Our trail riders have outgrown rigid forks, and our frames are now drawn for suspension. We need an air-sprung suspension fork for a mountain bicycle, ready to fit.

1. Volume: 1,000 forks a year from a small precision machine shop. It has no casting or forging dies, and one fitter assembles with a press and hand tools.
2. Wheel travel: at least 125 mm at every spring setting.
3. Frame: 1-1/8 in threadless headset (28.6 mm steerer, 30 mm race seat), bearings 100 to 150 mm apart, 68° head angle. At least 225 mm of steerer above the race.
4. Axle to race, along the steerer and fully extended: 510 to 530 mm. Steering offset: 38 to 45 mm throughout the travel.
5. Wheel: 110 mm hub on a 20 mm through axle, tyre up to 680 mm across and 60 mm wide. The tyre must never touch the fork. The 2 mm brake disc seats 15 mm inside the hub's left end.
6. Disc brake on the left: International Standard mount for 20 mm axles, holes 51 mm apart, 49.7 and 87.3 mm from the axle, face 4 mm outside the hub's end.
7. Loads: 2,000 N upward at the axle, and 700 N of braking at the tyre, without yielding. The fork must pass ISO 4210-6.
8. Riders put 350 to 650 N on the fork. Each must be able to set it to sink by a quarter of its travel, and small bumps should still move it.
9. The rider sets spring, compression damping and rebound damping from outside. The only tool carried is a shock pump for Schrader valves; rebound is set by hand.
10. Mass, filled and ready to ride: at most 2.5 kg.
11. Use in mud and rain, with hose washing. Dirt stays out and oil stays in.

# The design

## What the frame and tyre leave for travel

Height is the tightest limit. Along the fork I stack a 340 mm tyre radius, the travel, a gap, and about 32 mm of crown and steerer foot below the race. With 140 mm of travel and 8 mm of gap this comes to about 520 mm, inside the 530 mm limit.

The legs stand 127 mm apart. The left tube, 38 mm across, then clears the disc by 2.5 mm.

Of the brief's two loads, braking governs the structure. With the ground taken in line with the legs, the race is 860 mm from it at full extension: 700 N × 0.86 m = 602 N·m. The 2,000 N load gives less: 2,000 × (cos 68° × 0.52 m + sin 68° × 0.045 m) = 473 N·m.

## Choices that shape the fork

| Question | Chosen | Rejected, and why |
|---|---|---|
| Lower legs | Turned tubes, milled arch and dropouts, pressed and bonded | One casting needs a die that the shop lacks |
| Arch | In front of the crown, passing it with a 2 mm gap | Under the crown, its 17 mm section and a 2 mm gap would add 19 mm: about 539 mm from axle to race with this travel |
| Stanchions | 32 mm, about 2.5 mm wall | 28 mm with the same wall bends 1.5 times as far |
| Steerer bore | 18 mm at the crown, 25 mm above | 25 mm throughout gives 630 MPa at the race, above the alloy's yield |
| Small bumps | A coil opposing the air | Without it, a 650 N rider's fork needs about 530 N to start moving |
| Compression setting | Air pressure on a valve spool | A separate knob adds a control and a seal; the damper needs an air cushion anyway |

## Carrying the braking moment

**Steerer.** At the race, a 28.6 mm tube with an 18 mm bore has a section modulus of 1,936 mm³: 602,000 / 1,936 = 311 MPa.

**Stanchions.** At the crown's underside each leg takes half of 566 N·m: 283,000 / 1,558 mm³ = 182 MPa. The crown grips 29.5 mm of each.

**Bushes.** Two per leg, 90 mm between centres. The lower pair carries 700 × 645 / 90 = 5.0 kN, or 2.5 kN a leg, which is 6.5 MPa on a 32 × 12 mm bush. At full extension the stanchion still just covers the whole lower bush. At full compression the wiper stops 1.5 mm below the crown.

**Dropouts.** Each has a socket over a 34 mm spigot, 30 mm long. If the brake-side leg took all 280 N·m at this joint, the socket's 2 mm wall would see 145 MPa nominal. The axle is drawn up by a nut, then held by a pinch clamp in each dropout.

## Left leg: air against a coil

The 27 mm bore gives 573 mm² of piston. With 10 cc of oil on the piston, the air shrinks from about 114 to 34 cc, a ratio of 3.3.

A quarter of the travel, 35 mm, takes 20 cc from the chamber and multiplies absolute pressure by 1.21. The spring alone then needs about 4.9 bar for 350 N and 9.2 bar for 650 N. I rate it for 3.4 to 10.3 bar.

The coil is squeezed by 24 mm at full extension: 24 × 13 N/mm = 312 N. This balances the air at 5.5 bar (315 N). After 22 mm of stroke its spacer rests on a stop ring on the rod, and the coil drops out of action.

Rubber rings cushion both ends of the stroke.

## Right leg: oil, set by pump and knob

The 14 mm rod displaces 154 mm² × 140 mm = 21.6 cc, so an air cushion stands above the oil. That air also holds a spool on its seat in the base valve. With a 12 mm head, 8 mm foot and 6 mm seat, the oil must exceed the air by (12² − 8²) / 6² = 2.2 times the air pressure. On the rod that is 34 N per bar, or 106 N at the 3.1 bar limit.

On rebound, oil passes two holes in the rod, a needle and a 6 mm orifice. A knob under the leg moves the needle 3 mm in six turns. Over the last 4 mm of extension the rod's holes run into a bush, and trapped oil slows the legs at any knob setting.

## How each piece is made

| Pieces | Material | Process and what it asks |
|---|---|---|
| Crown, dropouts | 7075 plate | Milled and bored; cutter-sized inner radii; dropouts bored before slitting |
| Arch | 6061-T6 | Milled from billet; both collars bored in one set-up |
| Steerer, lower tubes, axle, axle nut | 7075-T6 | Turned; press seats 0.08 mm tight, with lead-ins |
| Stanchions | 7075-T6 | Drawn tube, threaded, honed, ground, hard anodised; thread cores wider than the bore |
| Spring rod, damper rod, air piston, spool | 7075-T6 | Turned, drilled, anodised |
| Air caps, valve caps, plug, seal head, damper piston, base valve, knob | 6061-T6 | Turned from bar; hexagons milled, ports drilled |
| Spacer; piston bands | Acetal; PTFE | Turned |
| Needle; hollow foot screw | Brass; 42CrMo4 steel | Turned, hexagon sockets broached |
| Rebound stem | 303 stainless | Sawn from hexagon bar, pointed |
| Negative spring | Spring steel | Coiled |
| Wipers | Nitrile | Moulded in a small rubber tool |

Bushes, oil seals, O-rings, flat sealing rings, shims, snap rings, air valves, star nut and standard screws are bought.

## One fitter's order of work

1. Press the lower tubes into the arch, then both dropouts together on a mandrel through the axle bores. Fit bushes, seals, retaining rings and wipers.
2. Press the steerer into the crown, drive in the star nut, then press in the stanchions.
3. Build each rod with its piston, slide it into its stanchion from below, and screw in the plug or seal head. Slip the bottom-out ring onto the spring rod.
4. Add oil and screw in the air caps, the right one carrying the base valve.
5. Grease the bushes and seals, join the two halves, add bath oil and fit the foot screws.
6. Fit the rebound stem and knob, inflate, then fit the axle, nut and pinch screws.

## Verdict on each need

1. **Volume and shop:** no casting or forging dies are needed. An output of 1,000 a year isn't shown; machining and fitting hours per fork must be worked out.
2. **Travel:** met; 140 mm between stops. Below 5.5 bar the coil holds the unloaded fork short of its top stop, by an estimated 8 mm at 3.4 bar, leaving 132 mm.
3. **Headset and steerer:** met; 254 mm above the crown, 248 mm above the race seat.
4. **Length:** met, 519.5 mm. **Offset:** met as drawn; it is 44.6 mm at full extension and falls to 41 mm as the fork compresses. The crown's steerer bore stands 9.5 mm behind the legs; at 10 mm the offset would start at 45.1 mm, 0.1 mm over the limit. An error of 0.05° in that bore's angle would do the same, so its tolerance must be set before release.
5. **Wheel:** met; at full compression the tyre clears the steerer's foot by 8 mm. It clears the arch by 9 mm a side.
6. **Brake mount:** met; holes 51 mm apart, 49.7 and 87.3 mm from the axle, face 4 mm outside the hub's end.
7. **Loads:** nominal stresses reach 311 MPa, in the steerer, against a yield of about 500 MPa for 7075-T6. The 6061-T6 arch is still to be worked out. Local stress is estimated at 250 MPa in the crown and up to 320 MPa at the dropout joint, still to be tested. Fatigue life is unproved until the ISO 4210-6 tests; the stresses under that standard's static, impact and brake loads must be calculated first.
8. **Sag:** met by calculation, to be tested. Air in the damper also carries load, so changing compression means rechecking sag. **Small bumps:** open; the coil is fixed, so at 9.2 bar about 215 N still resists the first movement. A damper pumped to 3.1 bar adds 48 N on the rod and 106 N at the spool. The buyer must say what force is acceptable; a lower one needs a counter-spring that rises with the air pressure.
9. **Settings:** met; two Schrader valves and a hand knob. Rebound speeds are to be tested. Removing the wheel takes 4, 6 and 10 mm hexagon keys, which the rider doesn't carry; I have to ask the buyer if that will do.
10. **Mass:** met by calculation; 2.1 kg dry plus 115 cc of oil (0.1 kg) is about 2.2 kg.
11. **Sealing:** a wiper above an oil seal on each leg; to be tested.

design.py (build123d, millimetres) builds the pieces and their assembly, and ends with product, the parts list, where each made piece names the folder of its shop programs. Its other words: bodies: what moves as one, the first standing still; joins: how the copies of a body hold; joints: a tree, each at 0 in the pose drawn; holds_by: the pair that keeps a setting, or hand, or load; flexible: thin and springy; stops: copies that meet at the end of a range; couples: gears, screws, belts and cables; followers: pushed along until they touch; springs: their two ends; order: each copy with the way it comes from, and how far; show: about six seconds of the product at work; stands: false if it is held, hung or bolted down; mounted: what a wall, door or bench holds; part_of: the larger machine; carries: the load of its use; yearly: how many are made in a year; spec: the ratings, loads, sizes and flows of such a product. Part 1 of 2:

FILE: design.py
"""Air-sprung bicycle fork, 140 mm travel. The front is -y; the rider's left leg (+x) holds the spring, the right leg the damper."""
from math import acos, cos, degrees, radians, sin, sqrt, tan

from build123d import *

# Fits, on the diameter
TIGHT = 0.08
PLAY = 0.05
SEAL_PLAY = 0.1
NOSE_PLAY = 0.2  # the crown's grip closes the stanchion's bore a little
CAP_THREAD_PLAY = 0.13  # the air caps' thread is cut under size (class 6c), as the crown's grip closes the stanchion's thread too

# Layout: heights above the floor, with the fork at rest
LEG_X = 63.5  # the left leg clears a brake disc seated 15 inside the hub's end by 2.5
AXLE_Z = 16.5
AXLE_AHEAD = 21.5
SEAM_Z = 76
COLLAR_Z = 326
CROWN_Z = 511
TRAVEL = 140
FLOAT = 5  # at 4.2 bar the unloaded fork floats this far short of its top stop, which it reaches at 5.5 bar

# Crown
BOSS_D, BOSS_H = 38, 31.5
HUB_D, HUB_BEHIND = 42, 9.5
FRONT_WAIST_R, BACK_WAIST_R = 40, 80
TABLE_H, TABLE_X = 21, 18.5
SLOPE_X, SLOPE_R = 41.5, 12
VAULT_X, VAULT_DEPTH = 44, 10
LEDGE_D, LEDGE_H = 29.3, 2  # each stanchion is pressed up to a ledge
RAKE = 1.5

# Steerer: 1-1/8 in threadless, with the 30 mm crown race seat
STEERER_D, STEERER_L, STEERER_BORE = 28.6, 254, 25
RACE_D, RACE_H, RACE_BLEND_R = 30.05, 6, 6
SHANK_L, LIP_D, LIP_H, LIP_SEAT_D = 30, 32, 2.5, 33
BUTT_BORE, BUTT_DEPTH = 18, 150
STAR_DEPTH, STAR_H = 17, 14

# Stanchions, threaded M29 x 1 at both ends
STANCHION_D, STANCHION_PLAY = 32, 0.08
STANCHION_L, BORE = 289, 27
END_THREAD, END_PITCH, END_THREAD_L, END_CORE_L = 29, 1, 10, 12

# Head and thread shared by the air caps, plug and seal head; the hexagon takes a 24 mm spanner
FLANGE_D, FLANGE_H, HEX_AF, HEX_H = 31.5, 1, 24, 3
RELIEF_D, RELIEF_W, SCREWED_L = 27.5, 2, 8.5
NOSE_RING, NOSE_GROOVE_D, NOSE_GROOVE_W, NOSE_GROOVE_AT = (23, 2), 23.8, 2.5, 17
CAP_L, WELL_D, WELL_DEPTH = 26, 18, 12
RECESS_THREAD, RECESS_PITCH, RECESS_TAPPED_L, RECESS_DEPTH = 16, 1, 6.5, 8  # under the cap; on the damper it carries the base valve
SNOUT_D = 23  # plug and seal head reach on into the lower tubes' thick ends

# Air valves: 8V1 for a shock pump, M8 x 1 below
VALVE_FOOT, VALVE_FOOT_PITCH, VALVE_FOOT_L = 8, 1, 7
VALVE_D, VALVE_PITCH, VALVE_L, VALVE_AF, VALVE_HEX_H, VALVE_LIFT = 7.7, 0.794, 12, 11, 4, 1.5
LID_D, LID_H = 25, 2
LID_BOSS_D, LID_BOSS_L, LID_THREAD_L, LID_HOLE_L = 11, 10.5, 9, 10.5

# Lower tubes: a cuff above the arch's collar holds the seals, and the wall thickens below the stanchion's reach
TUBE_D, CUFF_D, CUFF_H = 38, 40, 11
TUBE_BORE, UNDERCUT_W = 34.5, 1.3
SPIGOT_D, SPIGOT_L, SPIGOT_BORE, SPIGOT_R, BUTT_RISE = 34, 30, 27, 1.2, 10
BUSH_D, TOP_BUSH_D, BUSH_L, BUSH_SPAN = 35, 36, 12, 90
PASSAGE_D, BUSH_LEAD = 35.2, 1  # the lower bush drops freely as far as its own seat
OIL_SEAL_D, OIL_SEAL_H, CLIP_H, CLIP_BORE, CLIP_GROOVE_D, CLIP_GROOVE_W = 37, 4, 1.2, 34.5, 38, 1.3
WIPER_H, WIPER_RIM_D, WIPER_RIM_H, WIPER_NECK_D, WIPER_LIP_D = 6, 42, 2, 37, 34
WIPER_SKIRT, WIPER_BORE, WIPER_GRIP, WIPER_TIGHT, BEAD_AT = 4.5, 33, 1, 0.4, 1.5

# Arch
COLLAR_D, COLLAR_H, CONE_H, CONE_D = 42, 46, 3.5, 39.5
COLLAR_BORE = 38.1  # the tube slips through as far as its press seat
ARCH_RISE, ARCH_IN, ARCH_OUT, ARCH_FRONT = 13.5, 39, 56, 30
INNER_BEVEL, INNER_BEVEL_ANGLE = 3, 41
OUTER_BEVEL, OUTER_BEVEL_DEPTH = 8.5, 5
WEB_ROOT = (45.5, 4)
WEB_R = 7.5

# Dropouts, from the axle's level: 20 mm through axle, 110 mm hub
AXLE_D, HUB_W = 20, 110
EYE_R = AXLE_Z
EAR_TOP, EAR_BOTTOM, EAR_FRONT, EAR_BOSS_R, EAR_BLEND_R, FLARE_R = 14.5, 11, 35, 6.5, 5, 10.5
PINCH_D, PINCH_HOLE, PINCH_L, PINCH_AHEAD, PINCH_SINK_D, PINCH_SINK, SLIT_W = 6, 6.6, 20, 39, 11, 4, 3
FLOOR_H, FOOT_HOLE, FOOT_WELL_D, SOCKET_LEAD, AXLE_LEAD = 4, 8.2, 13.5, 1, 0.8
# IS brake mount for 20 mm axles: holes 51 apart, 49.7 and 87.3 from the axle, its face 4 outside the hub's
BRAKE_SPAN, BRAKE_NEAR, BRAKE_FAR, BRAKE_INSET, BRAKE_HOLE = 51, 49.7, 87.3, 4, 6.2
BRAKE_LEAN, LOBE_R = 37, 6.5
TAB_T, TAB_BLEND_R, TAB_WAIST_R = 7, 7.5, 45
BOLT_SEAT_D, CALIPER_SEAT_D = 13, 16  # spot faces at the lower hole

# Axle and nut; a key hooked into the cross hole from inside draws the axle out
AXLE_HEAD_D, AXLE_BORE, TOMMY_D, TOMMY_AT = 24, 15, 5, 7
AXLE_KEY_AF, AXLE_KEY_AT, AXLE_KEY_L = 10, 12, 10  # a hexagon key holds the axle against its nut
AXLE_TAPER_L, AXLE_TAPER = 2, 1.4  # tip and shoulder find their bores
AXLE_SHORT, NUT_THREAD, NUT_PITCH, NUT_L, NUT_TAPPED_L = 1, 16, 1, 18, 20
NUT_D, NUT_SINK_D, NUT_H, NUT_RELIEF_D, KEY_AF, KEY_DEPTH = 24.5, 25, 3, 14.5, 6, 6

# Foot screws
FOOT_D, FOOT_PITCH, FOOT_L, FOOT_HEAD_D, FOOT_HEAD_H, FOOT_BORE = 8, 1.25, 20, 13, 8, 3.7
FOOT_PLAIN, FOOT_KEY_DEPTH, FOOT_TAPPED_L, FOOT_DRILLED_L, WASHER_D, WASHER_H = 3, 4, 18, 22, 12, 1
HOLLOW_HEAD_H, CUP_D, CUP_DEPTH = 26, 8.2, 10  # the knob turns in a cup in the hollow screw's head
KEEPER_AT, KEEPER_W = 6.5, 3.15  # a set screw, in whichever of four holes faces the back, runs in a groove of the knob

# Air spring
ROD_D, TIP_D, TIP_L, TIP_THREAD, TIP_PITCH, TIP_RELIEF_D = 12, 10, 5, 8, 1.25, 6.2
TIP_RING, TIP_GROOVE_D, TIP_GROOVE_W, STOP_WIRE = (8, 1), 8.4, 1.3, 1
PISTON_D, PISTON_H, SEAT_D, SEAT_RING = 26.7, 18, 19.5, (19, 3)
PISTON_RING, PISTON_GROOVE_D, PISTON_GROOVE_W, PISTON_GROOVE_AT = (21, 3), 21.9, 4, 14
BAND_BORE, BAND_W, BAND_AT, BAND_SPLIT = 24, 5, 7.5, 0.5
PEG_D, PEG_DEPTH, PEG_R = 3, 4, 7  # holes for a pin spanner
SPRING_D, SPRING_WIRE, SPRING_COILS, SPRING_FREE, SPRING_L, SPACER_STROKE = 19.5, 3, 14, 81, 62, 17
SPACER_L, SPACER_HOLE = 4, 12.2
PLUG_BORE, PLUG_CUP_D, PLUG_FLOOR, CUSHION = 14, 20.3, 4, (14.5, 3)
BUMPER, BUMPER_SQUEEZED = (11.5, 6), 4

# Damper; depths are from the top of its rod
DAMPER_D, DAMPER_L, DAMPER_BORE = 14, 203, 6
SEAL_HEAD_L, SEAL_SNOUT_L, GALLERY_D, GALLERY_DEPTH = 22, 12.5, 18, 13.5
GUIDE_D, GUIDE_L, GLAND_BORE, GLAND_RING, GLAND_GROOVE_D, GLAND_GROOVE_W, GLAND_AT = 16, 10, 14.1, (14, 2.5), 18.2, 3.15, 9
VALVE_PISTON_H, STUD_D, STUD_PITCH, STUD_L, STUD_PLAIN, ORIFICE_D = 8, 10, 1, 12, 2, 6
# Each shim floats on a neck as a check valve, and is never bent
PORTS, PORT_D, PORT_R, SHIM_D, SHIM_BORE, SHIM_H, SHIM_NECK_D, SHIM_LIFT = 8, 3, 9.5, 24, 12.2, 0.5, 12, 1.5
STUD_CLEAR_D, STUD_TAPPED_L, CHAMBER_DEPTH, BLEED_D, BLEED_DEPTH = 10.5, 13.5, 20, 5, 16.5
NEEDLE_THREAD, NEEDLE_PITCH, NEEDLE_TURNS, NEEDLE_TAPPED_DEPTH, NEEDLE_CORE_DEPTH = 7, 0.5, 6, 42, 44
NEEDLE_BORE, LEAD_IN_L, STEP_DEPTH = 8.3, 1.2, 29
NEEDLE_ANGLE, NEEDLE_TIP_D, NEEDLE_NECK_D, NEEDLE_NECK_L, NEEDLE_RELIEF_D, NEEDLE_RELIEF_W, NEEDLE_L = 30, 2.5, 6.6, 8.5, 6.2, 1.3, 26
NEEDLE_RING, NEEDLE_GROOVE_D, NEEDLE_GROOVE_W, NEEDLE_GROOVE_AT = (5.5, 1.5), 5.8, 2, 11.3
STEM_AF, STEM_POINT, STEM_GRIP, STEM_SOCKET, STEM_FUNNEL_D = 3, 1.2, 5.5, 9, 5.4  # the needle slides on the stem as it opens
KNOB_D, KNOB_L, KNOB_BORE, KNOB_FLOOR, GRUB_D, GRUB_L = 12.5, 11, 3.5, 1.5, 3, 4
KNOB_NOSE_L, KNOB_PLAY, KNOB_RING, KNOB_GROOVE_D, KNOB_GROOVE_W, KNOB_GROOVE_AT = 9.5, 0.2, (5.5, 1.5), 5.6, 2, 2.5

# Compression adjustment: the damper's air presses on the spool's head and holds it on its seat in the base valve.
# Under the head the air is at the outside's pressure. Depths are from the cap's nose.
BASE_DEPTH, BASE_H, BASE_NECK_L, BASE_LIFT = 79.5, 6, 3.5, 1
BASE_COLLAR_D, BASE_COLLAR_H, BASE_RELIEF_D, BASE_RELIEF_W, BARREL_D, BARREL_DEPTH, POST_D = 18, 3.5, 14.6, 1.6, 15, 14, 11
MOUTH_D, MOUTH_DEPTH, CYLINDER_D, CYLINDER_DEPTH, VENT_D = 12.8, 3, 12, 12, 2
SPOOL_D, SPOOL_SEAT_D, OUTLET_D, OUTLET_RISE = 8, 6, 3, 2
SPOOL_LIFT, SPOOL_HEAD_L, SPOOL_WAIST_D, SPOOL_FOOT_L, SPOOL_TIP_D, PIN_ROOM_D, PIN_ROOM_DEPTH = 2, 16, 6, 9, 3, 6, 4
SPOOL_HEAD_RING, SPOOL_FOOT_RING, SPOOL_GROOVE, SPOOL_GROOVE_W, SPOOL_GROOVE_AT = (9, 1.5), (5, 1.5), 1.3, 2, 2.5

# Worked out from the sizes above
SLIDE_D = STANCHION_D - STANCHION_PLAY
CROWN_BORE = SLIDE_D - TIGHT
HUB_BORE = RACE_D - TIGHT
CAP_THREAD = END_THREAD - CAP_THREAD_PLAY
BAND_H = BAND_W - SEAL_PLAY
STROKE = TRAVEL - FLOAT
STANCHION_Z = CROWN_Z - LEDGE_H - STANCHION_L
HEAD_H = FLANGE_H + HEX_H
CUFF_Z = COLLAR_Z + CUFF_H
SEAL_Z = CUFF_Z - WIPER_SKIRT - CLIP_H - OIL_SEAL_H
TUBE_L = CUFF_Z - SEAM_Z
TOP_BUSH_DEPTH = CUFF_Z - SEAL_Z + BUSH_L
BUSH_DEPTH = TOP_BUSH_DEPTH + BUSH_SPAN
CUFF_GROOVES = (WIPER_SKIRT + CLIP_H - CLIP_GROOVE_W / 2, BEAD_AT + CLIP_GROOVE_W / 2)
LEG_R = TUBE_D / 2
INNER_X = HUB_W / 2 - LEG_X
LUG_W = LEG_R - INNER_X
PINCH_X = INNER_X + LUG_W / 2
TAB_X = INNER_X + BRAKE_INSET
SOCKET_BASE = EAR_TOP + FLARE_R
SOCKET_RIM = SEAM_Z - AXLE_Z
FLOOR_Z = AXLE_Z + SOCKET_BASE + FLOOR_H
AXLE_L = HUB_W + LUG_W - NUT_H - AXLE_SHORT
BRAKE_TURN = degrees(acos((BRAKE_NEAR**2 + BRAKE_FAR**2 - BRAKE_SPAN**2) / (2 * BRAKE_NEAR * BRAKE_FAR)))
BRAKE_HOLES = [(r * sin(radians(a)) - AXLE_AHEAD, r * cos(radians(a))) for r, a in ((BRAKE_FAR, BRAKE_LEAN), (BRAKE_NEAR, BRAKE_LEAN + BRAKE_TURN))]
PLUG_SNOUT_L = STANCHION_Z - STROKE - FLOOR_Z - BUMPER_SQUEEZED
SPACER_Z = STANCHION_Z - PLUG_SNOUT_L + PLUG_FLOOR + CUSHION[1]
PISTON_Z = SPACER_Z + SPACER_L + SPRING_L
PLUG_L = PISTON_Z - FLOAT - STANCHION_Z
ROD_L = PISTON_Z - FLOOR_Z
STOP_AT = SPACER_Z - SPACER_STROKE - STOP_WIRE / 2 - FLOOR_Z
NEEDLE_STROKE = NEEDLE_TURNS * NEEDLE_PITCH
NEEDLE_SHOULDER = STEP_DEPTH - STUD_L - NEEDLE_STROKE
NEEDLE_TIP = (ORIFICE_D - NEEDLE_TIP_D) / 2 / tan(radians(NEEDLE_ANGLE))
NEEDLE_SOCKET_AF = STEM_AF + PLAY
SHIM_NECK_L = SHIM_H + SHIM_LIFT
DAMPER_TOP = FLOOR_Z + DAMPER_L
NEEDLE_Z = DAMPER_TOP - STUD_L
BASE_Z = CROWN_Z - CAP_L
BASE_BOTTOM = -BASE_DEPTH - BASE_H
BASE_SHIM_AT = BASE_BOTTOM - BASE_LIFT - SHIM_H
BASE_RING_AT = BASE_SHIM_AT - STOP_WIRE / 2
SPOOL_SEAT_AT = 0.3 - BASE_DEPTH
SPOOL_L = RECESS_DEPTH - SPOOL_LIFT - SPOOL_SEAT_AT
SPOOL_GROOVES = ((CYLINDER_D - 2 * SPOOL_GROOVE, SPOOL_L - SPOOL_HEAD_L + SPOOL_GROOVE_AT), (SPOOL_D - 2 * SPOOL_GROOVE, SPOOL_FOOT_L - SPOOL_GROOVE_AT))
FOOT_Z = FLOOR_Z - FLOOR_H - WASHER_H
CUP_Z = FOOT_Z - HOLLOW_HEAD_H
KNOB_Z = CUP_Z - KNOB_PLAY - KNOB_L
STEM_L = NEEDLE_Z - NEEDLE_L + STEM_GRIP - KNOB_Z - KNOB_FLOOR
STEERER_PLACE = Location((0, HUB_BEHIND, TABLE_H), (RAKE, 0, 0))
DRILL_POINT = 0.3  # of the diameter, at 118 degrees


# Round features about z, for the piece that is being built
def boss(d, z0, z1, mode=Mode.ADD):
    with Locations((0, 0, (z0 + z1) / 2)):
        Cylinder(d / 2, abs(z1 - z0), mode=mode)


def bore(d, z0, z1):
    boss(d, z0, z1, Mode.SUBTRACT)


def taper(d0, z0, d1, z1, mode=Mode.ADD):
    with Locations(Plane((0, 0, (z0 + z1) / 2), x_dir=(1, 0, 0), z_dir=(0, 0, z1 - z0))):
        Cone(d0 / 2, d1 / 2, abs(z1 - z0), mode=mode)


def drilled(d, mouth, end):
    bore(d, mouth, end)
    taper(d, end, 0, end + DRILL_POINT * d * (1 if end > mouth else -1), Mode.SUBTRACT)


def groove(d, z, width):
    add(make_ring(d, 2 * STANCHION_D, width).moved(Pos(Z=z - width / 2)), mode=Mode.SUBTRACT)


def hexagon(af, z0, z1, mode=Mode.ADD):
    with BuildSketch(Plane.XY.offset(z0)) as outline:
        RegularPolygon(af / 2, 6, major_radius=False)
    extrude(outline.sketch, z1 - z0, mode=mode)


def cross_hole(d, z, across=Plane.YZ):
    with Locations(across.shift_origin((0, 0, z))):
        bore(d, -STANCHION_D, STANCHION_D)


def rims(*places):
    """The circular edges at (diameter, z)."""
    return [e for e in edges().filter_by(GeomType.CIRCLE) for d, z in places if abs(2 * e.radius - d) < 1e-3 and abs(e.arc_center.Z - z) < 1e-3]


def bevel(size, *places):
    chamfer(rims(*places), size)


def blend(d, shoulder_d, z, r):
    """A concave run-out of radius r from a shoulder at z up into the diameter d."""
    step = (shoulder_d - d) / 2
    length = sqrt(step * (2 * r - step))
    boss(shoulder_d, z, z + length)
    with Locations((0, 0, z + length)):
        Torus(d / 2 + r, r, mode=Mode.SUBTRACT)


def make_ring(inside, outside, height):
    with BuildPart() as ring:
        boss(outside, 0, height)
        bore(inside, 0, height)
    return ring.part


def key_socket(af, mouth, depth):
    """A broached hexagon socket over its pilot hole; depth is signed."""
    drilled(round(af + 0.1, 1), mouth, mouth + 1.3 * depth)
    hexagon(af, mouth, mouth + depth, Mode.SUBTRACT)


# Upper assembly
def crown_plan():
    with BuildSketch() as plan:
        hub, leg = Vector(0, HUB_BEHIND), Vector(LEG_X, 0)
        way, span = (leg - hub).normalized(), (leg - hub).length
        with BuildLine():
            touches = []
            for r, side in ((FRONT_WAIST_R, -1), (BACK_WAIST_R, 1)):
                a, b = r + HUB_D / 2, r + BOSS_D / 2
                centre = hub + way.rotate(Axis.Z, side * degrees(acos((a * a + span * span - b * b) / (2 * a * span)))) * a
                touches.append([centre + (p - centre).normalized() * r for p in (hub, leg)])
                RadiusArc(*touches[-1], -side * r)
            for front, back in zip(*touches):
                Line(front, back)
        make_face()
        with Locations(leg):
            Circle(BOSS_D / 2)
        mirror(about=Plane.YZ)
        with Locations(hub):
            Circle(HUB_D / 2)
    return plan.sketch


def crown_front():
    over, end = 2, LEG_X + BOSS_D
    peak = TABLE_X - over * (SLOPE_X - TABLE_X) / TABLE_H
    with BuildSketch(Plane.XZ) as front:
        with BuildLine():
            Polyline((VAULT_X, -BOSS_H), (end, -BOSS_H), (end, 0), (SLOPE_X, 0), (peak, TABLE_H + over), (0, TABLE_H + over))
            mirror(about=Plane.YZ)
            ThreePointArc((-VAULT_X, -BOSS_H), (0, -VAULT_DEPTH), (VAULT_X, -BOSS_H))
        make_face()
        fillet(vertices().filter_by(lambda v: abs(abs(v.X) - SLOPE_X) < 0.01), SLOPE_R)
    return front.sketch


def make_crown():
    with BuildPart() as crown:
        extrude(crown_front(), BOSS_D, both=True)
        extrude(crown_plan(), BOSS_H, both=True, mode=Mode.INTERSECT)
        split(bisect_by=Plane(STEERER_PLACE), keep=Keep.BOTTOM)
        with Locations((-LEG_X, 0), (LEG_X, 0)):
            bore(LEDGE_D, -BOSS_H, 0)
            bore(CROWN_BORE, -BOSS_H, -LEDGE_H)
        bevel(0.5, (CROWN_BORE, -BOSS_H))
        with Locations(STEERER_PLACE):
            bore(HUB_BORE, -BOSS_H, 1)
            bore(LIP_SEAT_D, -2 * BOSS_H, -SHANK_L)
    return crown.part


def make_steerer():
    foot = -SHANK_L - LIP_H
    with BuildPart() as steerer:
        boss(STEERER_D, 0, STEERER_L)
        boss(RACE_D, -SHANK_L, RACE_H)
        blend(STEERER_D, RACE_D, RACE_H, RACE_BLEND_R)
        boss(LIP_D, foot, -SHANK_L)
        bore(BUTT_BORE, foot, STEERER_L)
        drilled(STEERER_BORE, STEERER_L, STEERER_L - BUTT_DEPTH)
        bevel(0.4, (STEERER_D, STEERER_L), (STEERER_BORE, STEERER_L))
    return steerer.part


def make_stanchion():
    core = END_THREAD - END_PITCH
    with BuildPart() as tube:
        boss(SLIDE_D, 0, STANCHION_L)
        bore(BORE, 0, STANCHION_L)
        for end, way in ((0, 1), (STANCHION_L, -1)):
            bore(END_THREAD, end, end + way * END_THREAD_L)
            bore(core, end, end + way * END_CORE_L)
            taper(core, end + way * END_CORE_L, BORE, end + way * (END_CORE_L + 1.5), Mode.SUBTRACT)  # lead-in for the O-rings
        bevel(0.3, (SLIDE_D, 0), (SLIDE_D, STANCHION_L))
    return tube.part


def screwed_end(length, thread_d=END_THREAD):
    """Hexagon, flange, M29 x 1 thread and nose; the flange bears at z = 0 and the nose points down."""
    boss(BORE - NOSE_PLAY, -length, 0)
    boss(thread_d, -SCREWED_L, 0)
    groove(RELIEF_D, -RELIEF_W / 2, RELIEF_W)
    boss(FLANGE_D, 0, FLANGE_H)
    bevel(0.6, (thread_d, -SCREWED_L), (BORE - NOSE_PLAY, -length), (FLANGE_D, FLANGE_H))
    hexagon(HEX_AF, FLANGE_H, HEAD_H)


def make_air_cap():
    with BuildPart() as cap:
        screwed_end(CAP_L, CAP_THREAD)
        groove(NOSE_GROOVE_D, -NOSE_GROOVE_AT, NOSE_GROOVE_W)
        bore(WELL_D, -WELL_DEPTH, HEAD_H)
        bore(VALVE_FOOT, -CAP_L, 0)
        bore(RECESS_THREAD, -CAP_L, RECESS_TAPPED_L - CAP_L)
        bore(RECESS_THREAD - RECESS_PITCH, -CAP_L, RECESS_DEPTH - CAP_L)
    return cap.part

def make_valve_cap():
    with BuildPart() as cap:
        boss(LID_D, 0, LID_H)
        boss(LID_BOSS_D, -LID_BOSS_L, 0)
        bore(VALVE_D, -LID_BOSS_L, LID_THREAD_L - LID_BOSS_L)
        bore(round(VALVE_D - VALVE_PITCH, 1), -LID_BOSS_L, LID_HOLE_L - LID_BOSS_L)
        bevel(0.4, (LID_D, LID_H), (LID_BOSS_D, -LID_BOSS_L))
    return cap.part


# Lower assembly
def make_lower_tube():
    cuff, seat, bush_top = TUBE_L - CUFF_H, COLLAR_H + CONE_H, TUBE_L - BUSH_DEPTH + BUSH_L
    with BuildPart() as tube:
        boss(TUBE_D, 0, cuff)
        boss(SPIGOT_D + TIGHT, -SPIGOT_L, 0)
        fillet(rims((SPIGOT_D + TIGHT, 0)), SPIGOT_R)
        taper(TUBE_D, cuff - seat - 1, COLLAR_BORE + TIGHT, cuff - seat)
        boss(COLLAR_BORE + TIGHT, cuff - seat, cuff - UNDERCUT_W)
        boss(CUFF_D, cuff, TUBE_L)
        bore(SPIGOT_BORE, -SPIGOT_L, 0)
        taper(SPIGOT_BORE, 0, TUBE_BORE, BUTT_RISE, Mode.SUBTRACT)
        bore(TUBE_BORE, BUTT_RISE, TUBE_L)
        bore(BUSH_D, TUBE_L - BUSH_DEPTH, bush_top)
        taper(BUSH_D, bush_top, PASSAGE_D, bush_top + BUSH_LEAD, Mode.SUBTRACT)
        bore(PASSAGE_D, bush_top + BUSH_LEAD, TUBE_L)
        bore(TOP_BUSH_D, TUBE_L - TOP_BUSH_DEPTH, TUBE_L)
        bore(OIL_SEAL_D, SEAL_Z - SEAM_Z, TUBE_L)
        for depth in CUFF_GROOVES:
            bore(CLIP_GROOVE_D, TUBE_L - depth - CLIP_GROOVE_W / 2, TUBE_L - depth + CLIP_GROOVE_W / 2)
        bevel(0.4, (OIL_SEAL_D, TUBE_L), (SPIGOT_BORE, -SPIGOT_L))
        bevel(0.5, (TUBE_D, 0), (SPIGOT_D + TIGHT, -SPIGOT_L))
    return tube.part


def collar_plan():
    """The left collar with the web that carries the arch."""
    back = COLLAR_D / 2
    with BuildSketch() as plan:
        with Locations((LEG_X, 0)):
            Circle(COLLAR_D / 2)
        Polygon((WEB_ROOT[0], -WEB_ROOT[1]), (ARCH_IN, -back), (LEG_X, -back), (LEG_X, 0), align=None)
        fillet(vertices().sort_by_distance((WEB_ROOT[0], -WEB_ROOT[1]))[0], WEB_R)
    return plan.sketch


def make_arch():
    back, inner_depth = COLLAR_D / 2, INNER_BEVEL / tan(radians(INNER_BEVEL_ANGLE))
    with BuildPart() as arch:
        with BuildSketch(Plane.XY.offset(ARCH_RISE), mode=Mode.PRIVATE) as section:
            Polygon((ARCH_IN, -back), (ARCH_IN, inner_depth - ARCH_FRONT), (ARCH_IN + INNER_BEVEL, -ARCH_FRONT), (ARCH_OUT - OUTER_BEVEL, -ARCH_FRONT),
                    (ARCH_OUT, OUTER_BEVEL_DEPTH - ARCH_FRONT), (ARCH_OUT, -back), align=None)
        extrude(section.sketch, ARCH_RISE + COLLAR_H, dir=(0, 0, -1))
        extrude(collar_plan(), COLLAR_H, dir=(0, 0, -1))
        with Locations((LEG_X, 0)):
            taper(COLLAR_D, -COLLAR_H, CONE_D, -COLLAR_H - CONE_H)
            bore(COLLAR_BORE, -COLLAR_H - CONE_H, 0)
        mirror(about=Plane.YZ)
        revolve(section.sketch.faces(), Axis((0, 0, ARCH_RISE), (0, -1, 0)), 180)
    return arch.part


def dropout_plan(tab):
    """The left dropout from above: socket, lug with its ear, and the brake tab."""
    with BuildSketch() as plan:
        Circle(LEG_R)
        with Locations((PINCH_X, 0)):
            Rectangle(LUG_W, EAR_FRONT, align=(Align.CENTER, Align.MAX))
            with Locations((0, -PINCH_AHEAD)):
                Circle(EAR_BOSS_R)
        fillet(vertices().filter_by(lambda v: abs(v.Y + EAR_FRONT) < 0.01 and abs(v.X - PINCH_X) < EAR_BOSS_R), EAR_BLEND_R)
        if tab:
            with Locations((TAB_X, 0)):
                Rectangle(TAB_T, BRAKE_HOLES[0][0] + LOBE_R + 1, align=Align.MIN)
            fillet(vertices().filter_by(lambda v: 1 < v.Y < LEG_R), TAB_BLEND_R)
    return plan.sketch


def dropout_side(tab):
    """A dropout from the side, as (y, z): ear, eye, heel and the brake tab."""
    front, ear = -PINCH_AHEAD - EAR_BOSS_R - 1, -EAR_BOTTOM
    eye, heel = Vector(-AXLE_AHEAD, 0), Vector(LEG_R, SOCKET_BASE)
    touch = eye + (heel - eye).normalized().rotate(Axis.Z, -degrees(acos(EYE_R / (heel - eye).length))) * EYE_R
    with BuildSketch() as side:
        Polygon((front, ear), (eye.X, ear), touch, heel, (heel.X + 1, heel.Y + 1), (heel.X + 1, SOCKET_RIM), (front, SOCKET_RIM), align=None)
        with Locations(eye):
            Circle(EYE_R)
        fillet(vertices().filter_by(lambda v: abs(v.Y - ear) < 0.01 and front + 1 < v.X < eye.X), TAB_BLEND_R)
        if tab:
            far, near = map(Vector, BRAKE_HOLES)
            waist = [hole + Vector(LOBE_R, 0).rotate(Axis.Z, angle) for hole, angle in ((near, 20), (far, -40))]
            under = near - (0, LOBE_R)
            with BuildLine():
                Polyline(waist[1], far, far - (LOBE_R, 0), (far.X - LOBE_R, SOCKET_RIM), (0, SOCKET_RIM), (0, under.Y), under, near, waist[0])
                RadiusArc(*waist, TAB_WAIST_R)
            make_face()
            with Locations(far, near):
                Circle(LOBE_R)
            fillet([vertices().sort_by_distance(corner)[0] for corner in ((far.X - LOBE_R, SOCKET_RIM), (heel.X / 2, under.Y))], TAB_BLEND_R)
    return side.sketch


def caliper_room():
    """The step behind the foot screw, as (y, z)."""
    with BuildSketch() as room:
        with Locations((0, SOCKET_BASE)):
            Rectangle(3 * LEG_R, 3 * EYE_R, align=(Align.MIN, Align.MAX))
        fillet(vertices().sort_by_distance((0, SOCKET_BASE))[0], TAB_BLEND_R)
    return room.sketch


def dropout(axle_bore, tab):
    with BuildPart() as lug:
        extrude(Plane.YZ * dropout_side(tab), LEG_R + 1, both=True)
        extrude(dropout_plan(tab), BRAKE_FAR, both=True, mode=Mode.INTERSECT)
        with Locations((INNER_X, 0, SOCKET_BASE)):  # inner face, against the hub
            Box(LEG_R, 6 * LEG_R, 3 * EYE_R, align=(Align.MAX, Align.CENTER, Align.MAX), mode=Mode.SUBTRACT)
        extrude(Plane.YZ.offset(TAB_X) * caliper_room(), -LEG_R, mode=Mode.SUBTRACT)
        with Locations((0, 0, SOCKET_BASE)):  # the lug ends at the socket's base
            Box(3 * LEG_R, 3 * LEG_R, SOCKET_RIM, align=(Align.CENTER, Align.MAX, Align.MIN), mode=Mode.SUBTRACT)
        with BuildSketch(Plane.XZ):  # flare from the socket to the ear
            with Locations((LEG_R + FLARE_R, SOCKET_BASE)):
                Circle(FLARE_R)
                Rectangle(2 * LEG_R, 2 * FLARE_R, align=(Align.MIN, Align.CENTER))
            split(bisect_by=Plane.XZ.offset(-SOCKET_BASE), keep=Keep.TOP)
        revolve(axis=-Axis.Z, revolution_arc=180, mode=Mode.SUBTRACT)
        boss(TUBE_D, SOCKET_BASE, SOCKET_RIM)
        bore(SPIGOT_D, SOCKET_BASE + FLOOR_H, SOCKET_RIM)
        bevel(SOCKET_LEAD, (SPIGOT_D, SOCKET_RIM))
        bore(FOOT_HOLE, 0, SOCKET_RIM)
        bore(FOOT_WELL_D, -EYE_R, SOCKET_BASE)
        with Locations(Plane.YZ):
            with Locations((-AXLE_AHEAD, 0)):
                bore(axle_bore, -LEG_R, LEG_R)
                mouth, way = (INNER_X, 1) if tab else (LEG_R, -1)  # the axle comes from the right
                taper(axle_bore + 2 * AXLE_LEAD, mouth, axle_bore, mouth + way * AXLE_LEAD, Mode.SUBTRACT)
            if tab:
                with Locations((-AXLE_AHEAD, 0)):
                    bore(NUT_SINK_D, LEG_R - NUT_H, LEG_R)
                with Locations(*BRAKE_HOLES):
                    bore(BRAKE_HOLE, -LEG_R, LEG_R)
                with Locations(BRAKE_HOLES[1]):
                    bore(BOLT_SEAT_D, TAB_X + TAB_T, LEG_R)
                    bore(CALIPER_SEAT_D, -LEG_R, TAB_X)
        with Locations((PINCH_X, -PINCH_AHEAD)):
            Box(2 * LUG_W, 2 * (PINCH_AHEAD - AXLE_AHEAD), SLIT_W, mode=Mode.SUBTRACT)
            bore(PINCH_D, -EAR_BOTTOM, 0)
            bore(PINCH_HOLE, 0, EAR_TOP)
            bore(PINCH_SINK_D, EAR_TOP - PINCH_SINK, SOCKET_BASE)
    return lug.part


def make_left_dropout():
    return dropout(AXLE_D, tab=True)


def make_right_dropout():
    return dropout(AXLE_HEAD_D, tab=False).mirror(Plane.YZ)


def wiper_section():
    """Outside, then inside, both upward, as (diameter, z) from the cuff's top."""
    seat = OIL_SEAL_D + WIPER_TIGHT
    bead = [(seat, -BEAD_AT - CLIP_GROOVE_W), (CLIP_GROOVE_D + WIPER_TIGHT, -BEAD_AT - 0.5), (CLIP_GROOVE_D + WIPER_TIGHT, -BEAD_AT), (seat, -BEAD_AT)]
    return ([(seat - 1, -WIPER_SKIRT), (seat, 1 - WIPER_SKIRT), *bead, (seat, 0), (WIPER_RIM_D, 0), (WIPER_RIM_D, WIPER_RIM_H), (WIPER_NECK_D, WIPER_H - 1.5), (WIPER_LIP_D, WIPER_H)],
            [(WIPER_BORE, -WIPER_SKIRT), (WIPER_BORE, WIPER_RIM_H), (STANCHION_D - WIPER_GRIP, WIPER_H - 1), (STANCHION_D - WIPER_GRIP, WIPER_H)])


def revolved(points):
    with BuildPart() as body:
        with BuildSketch(Plane.XZ):
            Polygon(*[(d / 2, z) for d, z in points], align=None)
        revolve(axis=Axis.Z)
    return body.part


def make_wiper():
    outside, inside = wiper_section()
    return revolved(outside + inside[::-1])


def make_axle():
    web = AXLE_KEY_AT - LUG_W
    with BuildPart() as axle:
        for d, start, end in ((AXLE_HEAD_D - PLAY, -LUG_W, 0), (AXLE_D - PLAY, 0, AXLE_L)):
            boss(d, start, end - AXLE_TAPER_L)
            taper(d, end - AXLE_TAPER_L, d - AXLE_TAPER, end)
        bore(AXLE_BORE, -LUG_W, web)
        drilled(AXLE_BORE, AXLE_L, web + AXLE_KEY_L + AXLE_BORE * DRILL_POINT)
        key_socket(AXLE_KEY_AF, web, AXLE_KEY_L + AXLE_BORE * DRILL_POINT)
        bore(NUT_THREAD, AXLE_L - NUT_TAPPED_L, AXLE_L)
        bevel(0.6, (AXLE_HEAD_D - PLAY, -LUG_W), (AXLE_BORE, -LUG_W))
        cross_hole(TOMMY_D, TOMMY_AT - LUG_W)
    return axle.part


def make_axle_nut():
    with BuildPart() as nut:
        boss(NUT_D, 0, NUT_H)
        boss(NUT_THREAD, -NUT_L, 0)
        groove(NUT_RELIEF_D, -RELIEF_W / 2, RELIEF_W)
        bevel(0.8, (NUT_D, NUT_H), (NUT_THREAD, -NUT_L))
        key_socket(KEY_AF, NUT_H, -KEY_DEPTH)
    return nut.part


# Air spring
def foot_thread():
    bore(FOOT_D, 0, FOOT_TAPPED_L)
    drilled(round(FOOT_D - FOOT_PITCH, 1), 0, FOOT_DRILLED_L)


def make_spring_rod():
    with BuildPart() as rod:
        boss(ROD_D, 0, ROD_L)
        boss(TIP_D - PLAY, ROD_L, ROD_L + TIP_L)
        boss(TIP_THREAD, ROD_L, ROD_L + PISTON_H)
        groove(TIP_GROOVE_D, ROD_L + TIP_L / 2, TIP_GROOVE_W)
        groove(TIP_RELIEF_D, ROD_L + TIP_L + RELIEF_W / 2, RELIEF_W)
        with Locations((0, 0, STOP_AT)):
            Torus(ROD_D / 2, STOP_WIRE / 2, mode=Mode.SUBTRACT)
        bevel(0.8, (TIP_THREAD, ROD_L + PISTON_H))
        foot_thread()
    return rod.part


def make_air_piston():
    with BuildPart() as piston:
        boss(SEAT_D, 0, SEAT_RING[1])
        boss(PISTON_D, SEAT_RING[1], PISTON_H)
        groove(BAND_BORE, BAND_AT, BAND_W)
        groove(PISTON_GROOVE_D, PISTON_GROOVE_AT, PISTON_GROOVE_W)
        bore(TIP_D, 0, TIP_L + 1)
        bore(TIP_THREAD, 0, PISTON_H)
        bevel(0.5, (PISTON_D, PISTON_H), (TIP_D, 0))
        with PolarLocations(PEG_R, 2):
            drilled(PEG_D, PISTON_H, PISTON_H - PEG_DEPTH)
    return piston.part


def make_piston_band():
    with BuildPart() as band:
        add(make_ring(BAND_BORE, BORE - PLAY, BAND_H))
        Box(BORE, BAND_SPLIT, 3 * BAND_W, align=(Align.MIN, Align.CENTER, Align.CENTER), mode=Mode.SUBTRACT)
    return band.part


def make_negative_spring():
    return make_ring(SPRING_D - 2 * SPRING_WIRE, SPRING_D, SPRING_L)


def make_spacer():
    with BuildPart() as spacer:
        add(make_ring(SPACER_HOLE, SPRING_D, SPACER_L))
        bevel(0.5, (SPRING_D, 0))
    return spacer.part


def make_plug():
    with BuildPart() as plug:
        screwed_end(PLUG_L)
        boss(SNOUT_D, HEAD_H, PLUG_SNOUT_L)
        bore(PLUG_BORE, -PLUG_L, PLUG_SNOUT_L)
        bore(PLUG_CUP_D, -PLUG_L, PLUG_SNOUT_L - PLUG_FLOOR)
        bevel(0.5, (PLUG_CUP_D, -PLUG_L), (SNOUT_D, PLUG_SNOUT_L))
    return plug.part


# Damper
def make_seal_head():
    gallery = GALLERY_DEPTH - SEAL_HEAD_L
    with BuildPart() as head:
        screwed_end(SEAL_HEAD_L)
        boss(SNOUT_D, HEAD_H, SEAL_SNOUT_L)
        groove(NOSE_GROOVE_D, -NOSE_GROOVE_AT, NOSE_GROOVE_W)
        bore(GALLERY_D, -SEAL_HEAD_L, gallery)  # near top-out the rod's cross holes run from here into the bush, and the trapped oil brakes the legs
        bore(GUIDE_D, gallery, gallery + GUIDE_L)
        bore(GLAND_BORE, gallery, SEAL_SNOUT_L)
        bore(GLAND_GROOVE_D, GLAND_AT - GLAND_GROOVE_W / 2, GLAND_AT + GLAND_GROOVE_W / 2)
        bevel(0.5, (GUIDE_D, gallery), (SNOUT_D, SEAL_SNOUT_L))
    return head.part


def make_damper_rod():
    top, chamber = DAMPER_L, STUD_D - STUD_PITCH
    with BuildPart() as rod:
        boss(DAMPER_D - PLAY, 0, top)
        bore(DAMPER_BORE, 0, top)
        foot_thread()
        for d, depth in ((STUD_CLEAR_D, STUD_PLAIN), (STUD_D, STUD_TAPPED_L), (chamber, CHAMBER_DEPTH), (NEEDLE_BORE, STEP_DEPTH),
                         (NEEDLE_THREAD, NEEDLE_TAPPED_DEPTH), (NEEDLE_THREAD - NEEDLE_PITCH, NEEDLE_CORE_DEPTH)):
            bore(d, top - depth, top)
        taper(chamber, top - CHAMBER_DEPTH, NEEDLE_BORE, top - CHAMBER_DEPTH - LEAD_IN_L, Mode.SUBTRACT)  # lead-in for the needle's O-ring
        bevel(0.8, (DAMPER_D - PLAY, 0))
        bevel(0.2, (DAMPER_D - PLAY, top))
        cross_hole(BLEED_D, top - BLEED_DEPTH)
    return rod.part


def ports(z0, z1):
    with PolarLocations(PORT_R, PORTS):
        bore(PORT_D, z0, z1)


def make_damper_piston():
    """z = 0 is the face that the shim shuts."""
    tip = -SHIM_NECK_L - STUD_L
    with BuildPart() as piston:
        boss(PISTON_D, 0, VALVE_PISTON_H)
        boss(SHIM_NECK_D, -SHIM_NECK_L, 0)
        boss(STUD_D, tip, 0)
        groove(BAND_BORE, VALVE_PISTON_H / 2, BAND_W)
        bore(ORIFICE_D, tip, VALVE_PISTON_H)
        bevel(0.6, (STUD_D, tip), (PISTON_D, VALVE_PISTON_H))
        ports(0, VALVE_PISTON_H)
    return piston.part


def make_base_valve():
    """z = 0 bears on the cap's nose."""
    top, tip = RECESS_TAPPED_L, BASE_BOTTOM - BASE_NECK_L
    with BuildPart() as valve:
        boss(RECESS_THREAD, 0, top)
        groove(BASE_RELIEF_D, BASE_RELIEF_W / 2, BASE_RELIEF_W)
        boss(BASE_COLLAR_D, -BASE_COLLAR_H, 0)
        boss(BARREL_D, -BARREL_DEPTH, 0)
        boss(POST_D, -BASE_DEPTH, 0)
        boss(PISTON_D, BASE_BOTTOM, -BASE_DEPTH)
        groove(NOSE_GROOVE_D, BASE_BOTTOM + BASE_H / 2, NOSE_GROOVE_W)
        boss(SHIM_NECK_D, tip, BASE_BOTTOM)
        with Locations((0, 0, BASE_RING_AT)):
            Torus(SHIM_NECK_D / 2, STOP_WIRE / 2, mode=Mode.SUBTRACT)
        bore(MOUTH_D, -MOUTH_DEPTH, top)
        taper(MOUTH_D, -MOUTH_DEPTH, CYLINDER_D, -MOUTH_DEPTH - LEAD_IN_L, Mode.SUBTRACT)
        bore(CYLINDER_D, -CYLINDER_DEPTH, top)
        taper(SPOOL_D + 1, -CYLINDER_DEPTH, SPOOL_D, -CYLINDER_DEPTH - LEAD_IN_L, Mode.SUBTRACT)
        bore(SPOOL_D, SPOOL_SEAT_AT, top)
        bore(SPOOL_SEAT_D, tip, top)
        bevel(0.5, (RECESS_THREAD, top), (PISTON_D, BASE_BOTTOM))
        ports(BASE_BOTTOM, -BASE_DEPTH)
        cross_hole(OUTLET_D, OUTLET_RISE - BASE_DEPTH)
        cross_hole(VENT_D, -BASE_COLLAR_H / 2)  # the pump's air passes into the leg here
    return valve.part

def make_spool():
    """z = 0 is the circle that seats; the cone's half angle is 45 degrees."""
    foot, head = SPOOL_D - SEAL_PLAY, SPOOL_L - SPOOL_HEAD_L
    with BuildPart() as spool:
        taper(SPOOL_TIP_D, (SPOOL_TIP_D - SPOOL_SEAT_D) / 2, foot, (foot - SPOOL_SEAT_D) / 2)
        boss(foot, (foot - SPOOL_SEAT_D) / 2, SPOOL_FOOT_L)
        boss(SPOOL_WAIST_D, SPOOL_FOOT_L, head)
        boss(CYLINDER_D - SEAL_PLAY, head, SPOOL_L)
        for d, z in SPOOL_GROOVES:
            groove(d, z, SPOOL_GROOVE_W)
        drilled(PIN_ROOM_D, SPOOL_L, SPOOL_L - PIN_ROOM_DEPTH)  # room for the air valve's pin
    return spool.part


def make_needle():
    """z = 0 is the circle that seats in the orifice."""
    neck = (ORIFICE_D - NEEDLE_NECK_D) / 2 / tan(radians(NEEDLE_ANGLE))
    with BuildPart() as needle:
        taper(NEEDLE_NECK_D, neck, NEEDLE_TIP_D, NEEDLE_TIP)
        boss(NEEDLE_NECK_D, -NEEDLE_NECK_L, neck)
        boss(NEEDLE_BORE - SEAL_PLAY, -NEEDLE_SHOULDER, -NEEDLE_NECK_L)
        boss(NEEDLE_THREAD, -NEEDLE_L, -NEEDLE_SHOULDER)
        groove(NEEDLE_GROOVE_D, -NEEDLE_GROOVE_AT, NEEDLE_GROOVE_W)
        groove(NEEDLE_RELIEF_D, -NEEDLE_SHOULDER - NEEDLE_RELIEF_W / 2, NEEDLE_RELIEF_W)
        bevel(0.4, (NEEDLE_THREAD, -NEEDLE_L))
        key_socket(NEEDLE_SOCKET_AF, -NEEDLE_L, STEM_SOCKET)
        taper(STEM_FUNNEL_D, -NEEDLE_L, 0, STEM_FUNNEL_D / 2 - NEEDLE_L, Mode.SUBTRACT)
    return needle.part


def make_stem():
    tip = STEM_AF / cos(radians(30)) - 2 * STEM_POINT
    with BuildPart() as stem:
        hexagon(STEM_AF, 0, STEM_L)
        taper(tip + 2 * STEM_L, 0, tip, STEM_L, Mode.INTERSECT)
    return stem.part


def make_knob():
    nose, top = CUP_D - KNOB_PLAY, KNOB_L + KNOB_NOSE_L
    with BuildPart() as knob:
        boss(KNOB_D, 0, KNOB_L)
        boss(nose, KNOB_L, top)
        groove(KNOB_GROOVE_D, KNOB_L + KNOB_PLAY + KNOB_GROOVE_AT, KNOB_GROOVE_W)
        groove(KNOB_GROOVE_D, KNOB_L + KNOB_PLAY + KEEPER_AT, KEEPER_W)
        bore(KNOB_BORE, KNOB_FLOOR, top)
        bevel(1, (KNOB_D, 0))
        bevel(0.3, (nose, top))
        cross_hole(GRUB_D, KNOB_L / 2, Plane.XZ)
    return knob.part


def foot_screw(head):
    boss(FOOT_HEAD_D, 0, head)
    boss(FOOT_D, -FOOT_L, 0)
    bevel(0.6, (FOOT_HEAD_D, head), (FOOT_D, -FOOT_L))


def make_hollow_screw():
    with BuildPart() as screw:
        foot_screw(HOLLOW_HEAD_H)
        bore(CUP_D, HOLLOW_HEAD_H - CUP_DEPTH, HOLLOW_HEAD_H)
        bevel(0.5, (CUP_D, HOLLOW_HEAD_H))
        key_socket(KEY_AF, HOLLOW_HEAD_H - CUP_DEPTH, -KEY_DEPTH)
        bore(FOOT_BORE, -FOOT_L, HOLLOW_HEAD_H)
        for across in (Plane.XZ, Plane.YZ):
            cross_hole(GRUB_D, HOLLOW_HEAD_H - KEEPER_AT, across)
    return screw.part


# Bought parts
def make_foot_screw():
    with BuildPart() as screw:
        foot_screw(FOOT_HEAD_H)
        hexagon(KEY_AF, FOOT_HEAD_H - FOOT_KEY_DEPTH, FOOT_HEAD_H, Mode.SUBTRACT)
    return screw.part


def make_pinch_screw():
    with BuildPart() as screw:
        with BuildSketch(Plane.XZ):
            with BuildLine():
                Polyline((2.1, 3.3), (0, 3.3), (0, -PINCH_L), (PINCH_D / 2, -PINCH_L), (PINCH_D / 2, 0), (5.25, 0), (5.25, 0.5))
                RadiusArc((5.25, 0.5), (2.1, 3.3), -6)
            make_face()
        revolve(axis=Axis.Z)
        hexagon(4, 1.2, 3.3, Mode.SUBTRACT)
    return screw.part


def make_set_screw():
    with BuildPart() as screw:
        boss(GRUB_D, -GRUB_L, 0)
        bevel(0.4, (GRUB_D, -GRUB_L))
        hexagon(1.5, -2, 0, Mode.SUBTRACT)
    return screw.part


def make_o_ring(inside, cord):
    with BuildPart() as ring:
        Torus((inside + cord) / 2, cord / 2)
    return ring.part


def make_bush(inside, outside, length):
    with BuildPart() as bush:
        add(make_ring(inside, outside, length))
        bevel(0.2, (inside, 0), (inside, length), (outside, 0), (outside, length))
    return bush.part


def make_oil_seal():
    lip = STANCHION_D - WIPER_GRIP
    return revolved([(OIL_SEAL_D, 0), (OIL_SEAL_D, OIL_SEAL_H), (33, OIL_SEAL_H), (33, 2.5), (lip, 1.3), (32.5, 0.5), (34, 0.5), (34.5, 2.8), (35.3, 2.8), (35.3, 0)])


def make_retaining_ring():
    with BuildPart() as ring:
        add(make_ring(CLIP_BORE, CLIP_GROOVE_D, CLIP_H))
        Box(3, CLIP_GROOVE_D, 3 * CLIP_H, align=(Align.CENTER, Align.MIN, Align.CENTER), mode=Mode.SUBTRACT)
    return ring.part


def make_stop_ring():
    with BuildPart() as ring:
        Torus(ROD_D / 2, STOP_WIRE / 2, major_angle=330)
    return ring.part


def make_star_nut():
    with BuildPart() as nut:
        boss(10, -STAR_H, 0)
        boss(STEERER_BORE, -1, 0)
        boss(STEERER_BORE, -STAR_H, 1 - STAR_H)
        with PolarLocations(STEERER_BORE / 2, 6):
            Box(9, 3, 3 * STAR_H, mode=Mode.SUBTRACT)
        bore(6, -STAR_H, 0)
    return nut.part


def make_air_valve():
    with BuildPart() as valve:
        boss(VALVE_FOOT, -VALVE_FOOT_L, 0)
        hexagon(VALVE_AF, 0, VALVE_HEX_H)
        boss(VALVE_D, 0, VALVE_L)
        bore(5, VALVE_L - 3, VALVE_L)
        bore(3, -VALVE_FOOT_L, VALVE_L)
    return valve.part


def make_valve_pin():
    with BuildPart() as pin:
        boss(4.5, -VALVE_FOOT_L - 1.5, -VALVE_FOOT_L)
        boss(1.4, -VALVE_FOOT_L, VALVE_L - 1)
        with Locations((0, 0, VALVE_L - 3 + VALVE_LIFT)):
            Box(4.8, 1, 1, align=(Align.CENTER, Align.CENTER, Align.MIN))
    return pin.part


def left(z, flip=False):
    return Location((LEG_X, 0, z), (180 * flip, 0, 0))


def right(z, flip=False):
    return Location((-LEG_X, 0, z), (180 * flip, 0, 0))


def both(piece, z, flip=False):
    return [leg(z, flip) * piece for leg in (left, right)]


VALVE_Z = CROWN_Z - WELL_DEPTH + WASHER_H
SPOOL_Z = BASE_Z + SPOOL_SEAT_AT

if __name__ == "__main__":
    steering = Pos(Z=CROWN_Z) * STEERER_PLACE
    band, nose_ring = make_piston_band(), make_o_ring(*NOSE_RING)
    washer, shim, stop_ring = make_ring(FOOT_HOLE, WASHER_D, WASHER_H), make_ring(SHIM_BORE, SHIM_D, SHIM_H), make_stop_ring()
    pinch_screw, set_screw = make_pinch_screw(), make_set_screw()
    assembly = Compound(children=[
        Pos(Z=COLLAR_Z) * make_arch(),  # Arch-1
        *both(make_lower_tube(), SEAM_Z),  # Lower tube
        left(AXLE_Z) * make_left_dropout(),  # Left dropout-1
        right(AXLE_Z) * make_right_dropout(),  # Right dropout-1
        *both(make_bush(STANCHION_D, BUSH_D, BUSH_L), CUFF_Z - BUSH_DEPTH),  # Guide bush
        *both(make_bush(STANCHION_D, TOP_BUSH_D, BUSH_L), CUFF_Z - TOP_BUSH_DEPTH),  # Top bush
        *both(make_oil_seal(), SEAL_Z),  # Oil seal
        *both(make_retaining_ring(), SEAL_Z + OIL_SEAL_H),  # Retaining ring
        *both(make_wiper(), CUFF_Z),  # Wiper
        Location((-HUB_W / 2, -AXLE_AHEAD, AXLE_Z), (0, 90, 0)) * make_axle(),  # Axle-1
        Location((LEG_X + LEG_R - NUT_H, -AXLE_AHEAD, AXLE_Z), (0, 90, 0)) * make_axle_nut(),  # Axle nut-1
        *[Pos(side * (LEG_X + PINCH_X), -PINCH_AHEAD, AXLE_Z + EAR_TOP - PINCH_SINK) * pinch_screw for side in (1, -1)],  # Pinch screw
        Pos(Z=CROWN_Z) * make_crown(),  # Crown-1
        steering * make_steerer(),  # Steerer-1
        steering * Pos(Z=STEERER_L - STAR_DEPTH) * make_star_nut(),  # Star nut-1
        *both(make_stanchion(), STANCHION_Z),  # Stanchion
        *both(Rot(Z=30) * make_air_cap(), CROWN_Z),  # Air cap
        *both(nose_ring, CROWN_Z - NOSE_GROOVE_AT),  # Cap O-ring
        *both(washer, VALVE_Z - WASHER_H),  # Sealing ring
        *both(make_air_valve(), VALVE_Z),  # Air valve
        *both(make_valve_pin(), VALVE_Z),  # Valve pin
        *both(make_valve_cap(), CROWN_Z + HEAD_H),  # Valve cap
        left(FLOOR_Z) * make_spring_rod(),  # Spring rod-1
        left(FLOOR_Z + STOP_AT) * stop_ring,  # Stop ring-1
        left(PISTON_Z + TIP_L / 2) * make_o_ring(*TIP_RING),  # Rod O-ring-1
        left(PISTON_Z) * make_air_piston(),  # Air piston-1
        left(PISTON_Z + PISTON_GROOVE_AT) * make_o_ring(*PISTON_RING),  # Piston O-ring-1
        left(PISTON_Z + BAND_AT - BAND_H / 2) * band,  # Piston band-1
        left(PISTON_Z + SEAT_RING[1] / 2) * make_o_ring(*SEAT_RING),  # Top-out ring-1
        left(SPACER_Z + SPACER_L) * make_negative_spring(),  # Negative spring-1
        left(SPACER_Z) * make_spacer(),  # Spacer-1
        left(SPACER_Z - CUSHION[1] / 2) * make_o_ring(*CUSHION),  # Cushion ring-1
        left(STANCHION_Z, True) * make_plug(),  # Plug-1
        left(FLOOR_Z + BUMPER[1] / 2) * make_o_ring(*BUMPER),  # Bottom-out ring-1
        *both(washer, FOOT_Z),  # Sealing ring
        left(FOOT_Z, True) * make_foot_screw(),  # Foot screw-1
        right(FOOT_Z, True) * make_hollow_screw(),  # Hollow screw-1
        right(STANCHION_Z, True) * make_seal_head(),  # Seal head-1
        right(STANCHION_Z + NOSE_GROOVE_AT) * nose_ring,  # Cap O-ring-3
        right(STANCHION_Z - GLAND_AT) * make_o_ring(*GLAND_RING),  # Gland O-ring-1
        right(STANCHION_Z + SEAL_HEAD_L - GALLERY_DEPTH - GUIDE_L) * make_bush(DAMPER_D, GUIDE_D, GUIDE_L),  # Rod bush-1
        right(FLOOR_Z) * make_damper_rod(),  # Damper rod-1
        right(DAMPER_TOP) * shim,  # Valve shim-1
        right(DAMPER_TOP + SHIM_NECK_L) * make_damper_piston(),  # Damper piston-1
        right(DAMPER_TOP + SHIM_NECK_L + (VALVE_PISTON_H - BAND_H) / 2) * band,  # Piston band-2
        right(NEEDLE_Z) * make_needle(),  # Needle-1
        right(NEEDLE_Z - NEEDLE_GROOVE_AT) * make_o_ring(*NEEDLE_RING),  # Needle O-ring-1
        right(BASE_Z) * make_base_valve(),  # Base valve-1
        right(BASE_Z + BASE_BOTTOM + BASE_H / 2) * nose_ring,  # Cap O-ring-4
        right(BASE_Z + BASE_SHIM_AT) * shim,  # Valve shim-2
        right(BASE_Z + BASE_RING_AT) * stop_ring,  # Stop ring-2
        right(SPOOL_Z) * make_spool(),  # Spool-1
        right(SPOOL_Z + SPOOL_GROOVES[0][1]) * make_o_ring(*SPOOL_HEAD_RING),  # Spool head O-ring-1
        right(SPOOL_Z + SPOOL_GROOVES[1][1]) * make_o_ring(*SPOOL_FOOT_RING),  # Spool foot O-ring-1
        right(KNOB_Z + KNOB_FLOOR) * make_stem(),  # Stem-1
        right(KNOB_Z) * make_knob(),  # Knob-1
        right(CUP_Z + KNOB_GROOVE_AT) * make_o_ring(*KNOB_RING),  # Knob O-ring-1
        Location((-LEG_X, STEM_AF / 2 + GRUB_L, KNOB_Z + KNOB_L / 2), (-90, 0, 0)) * set_screw,  # Set screw-1
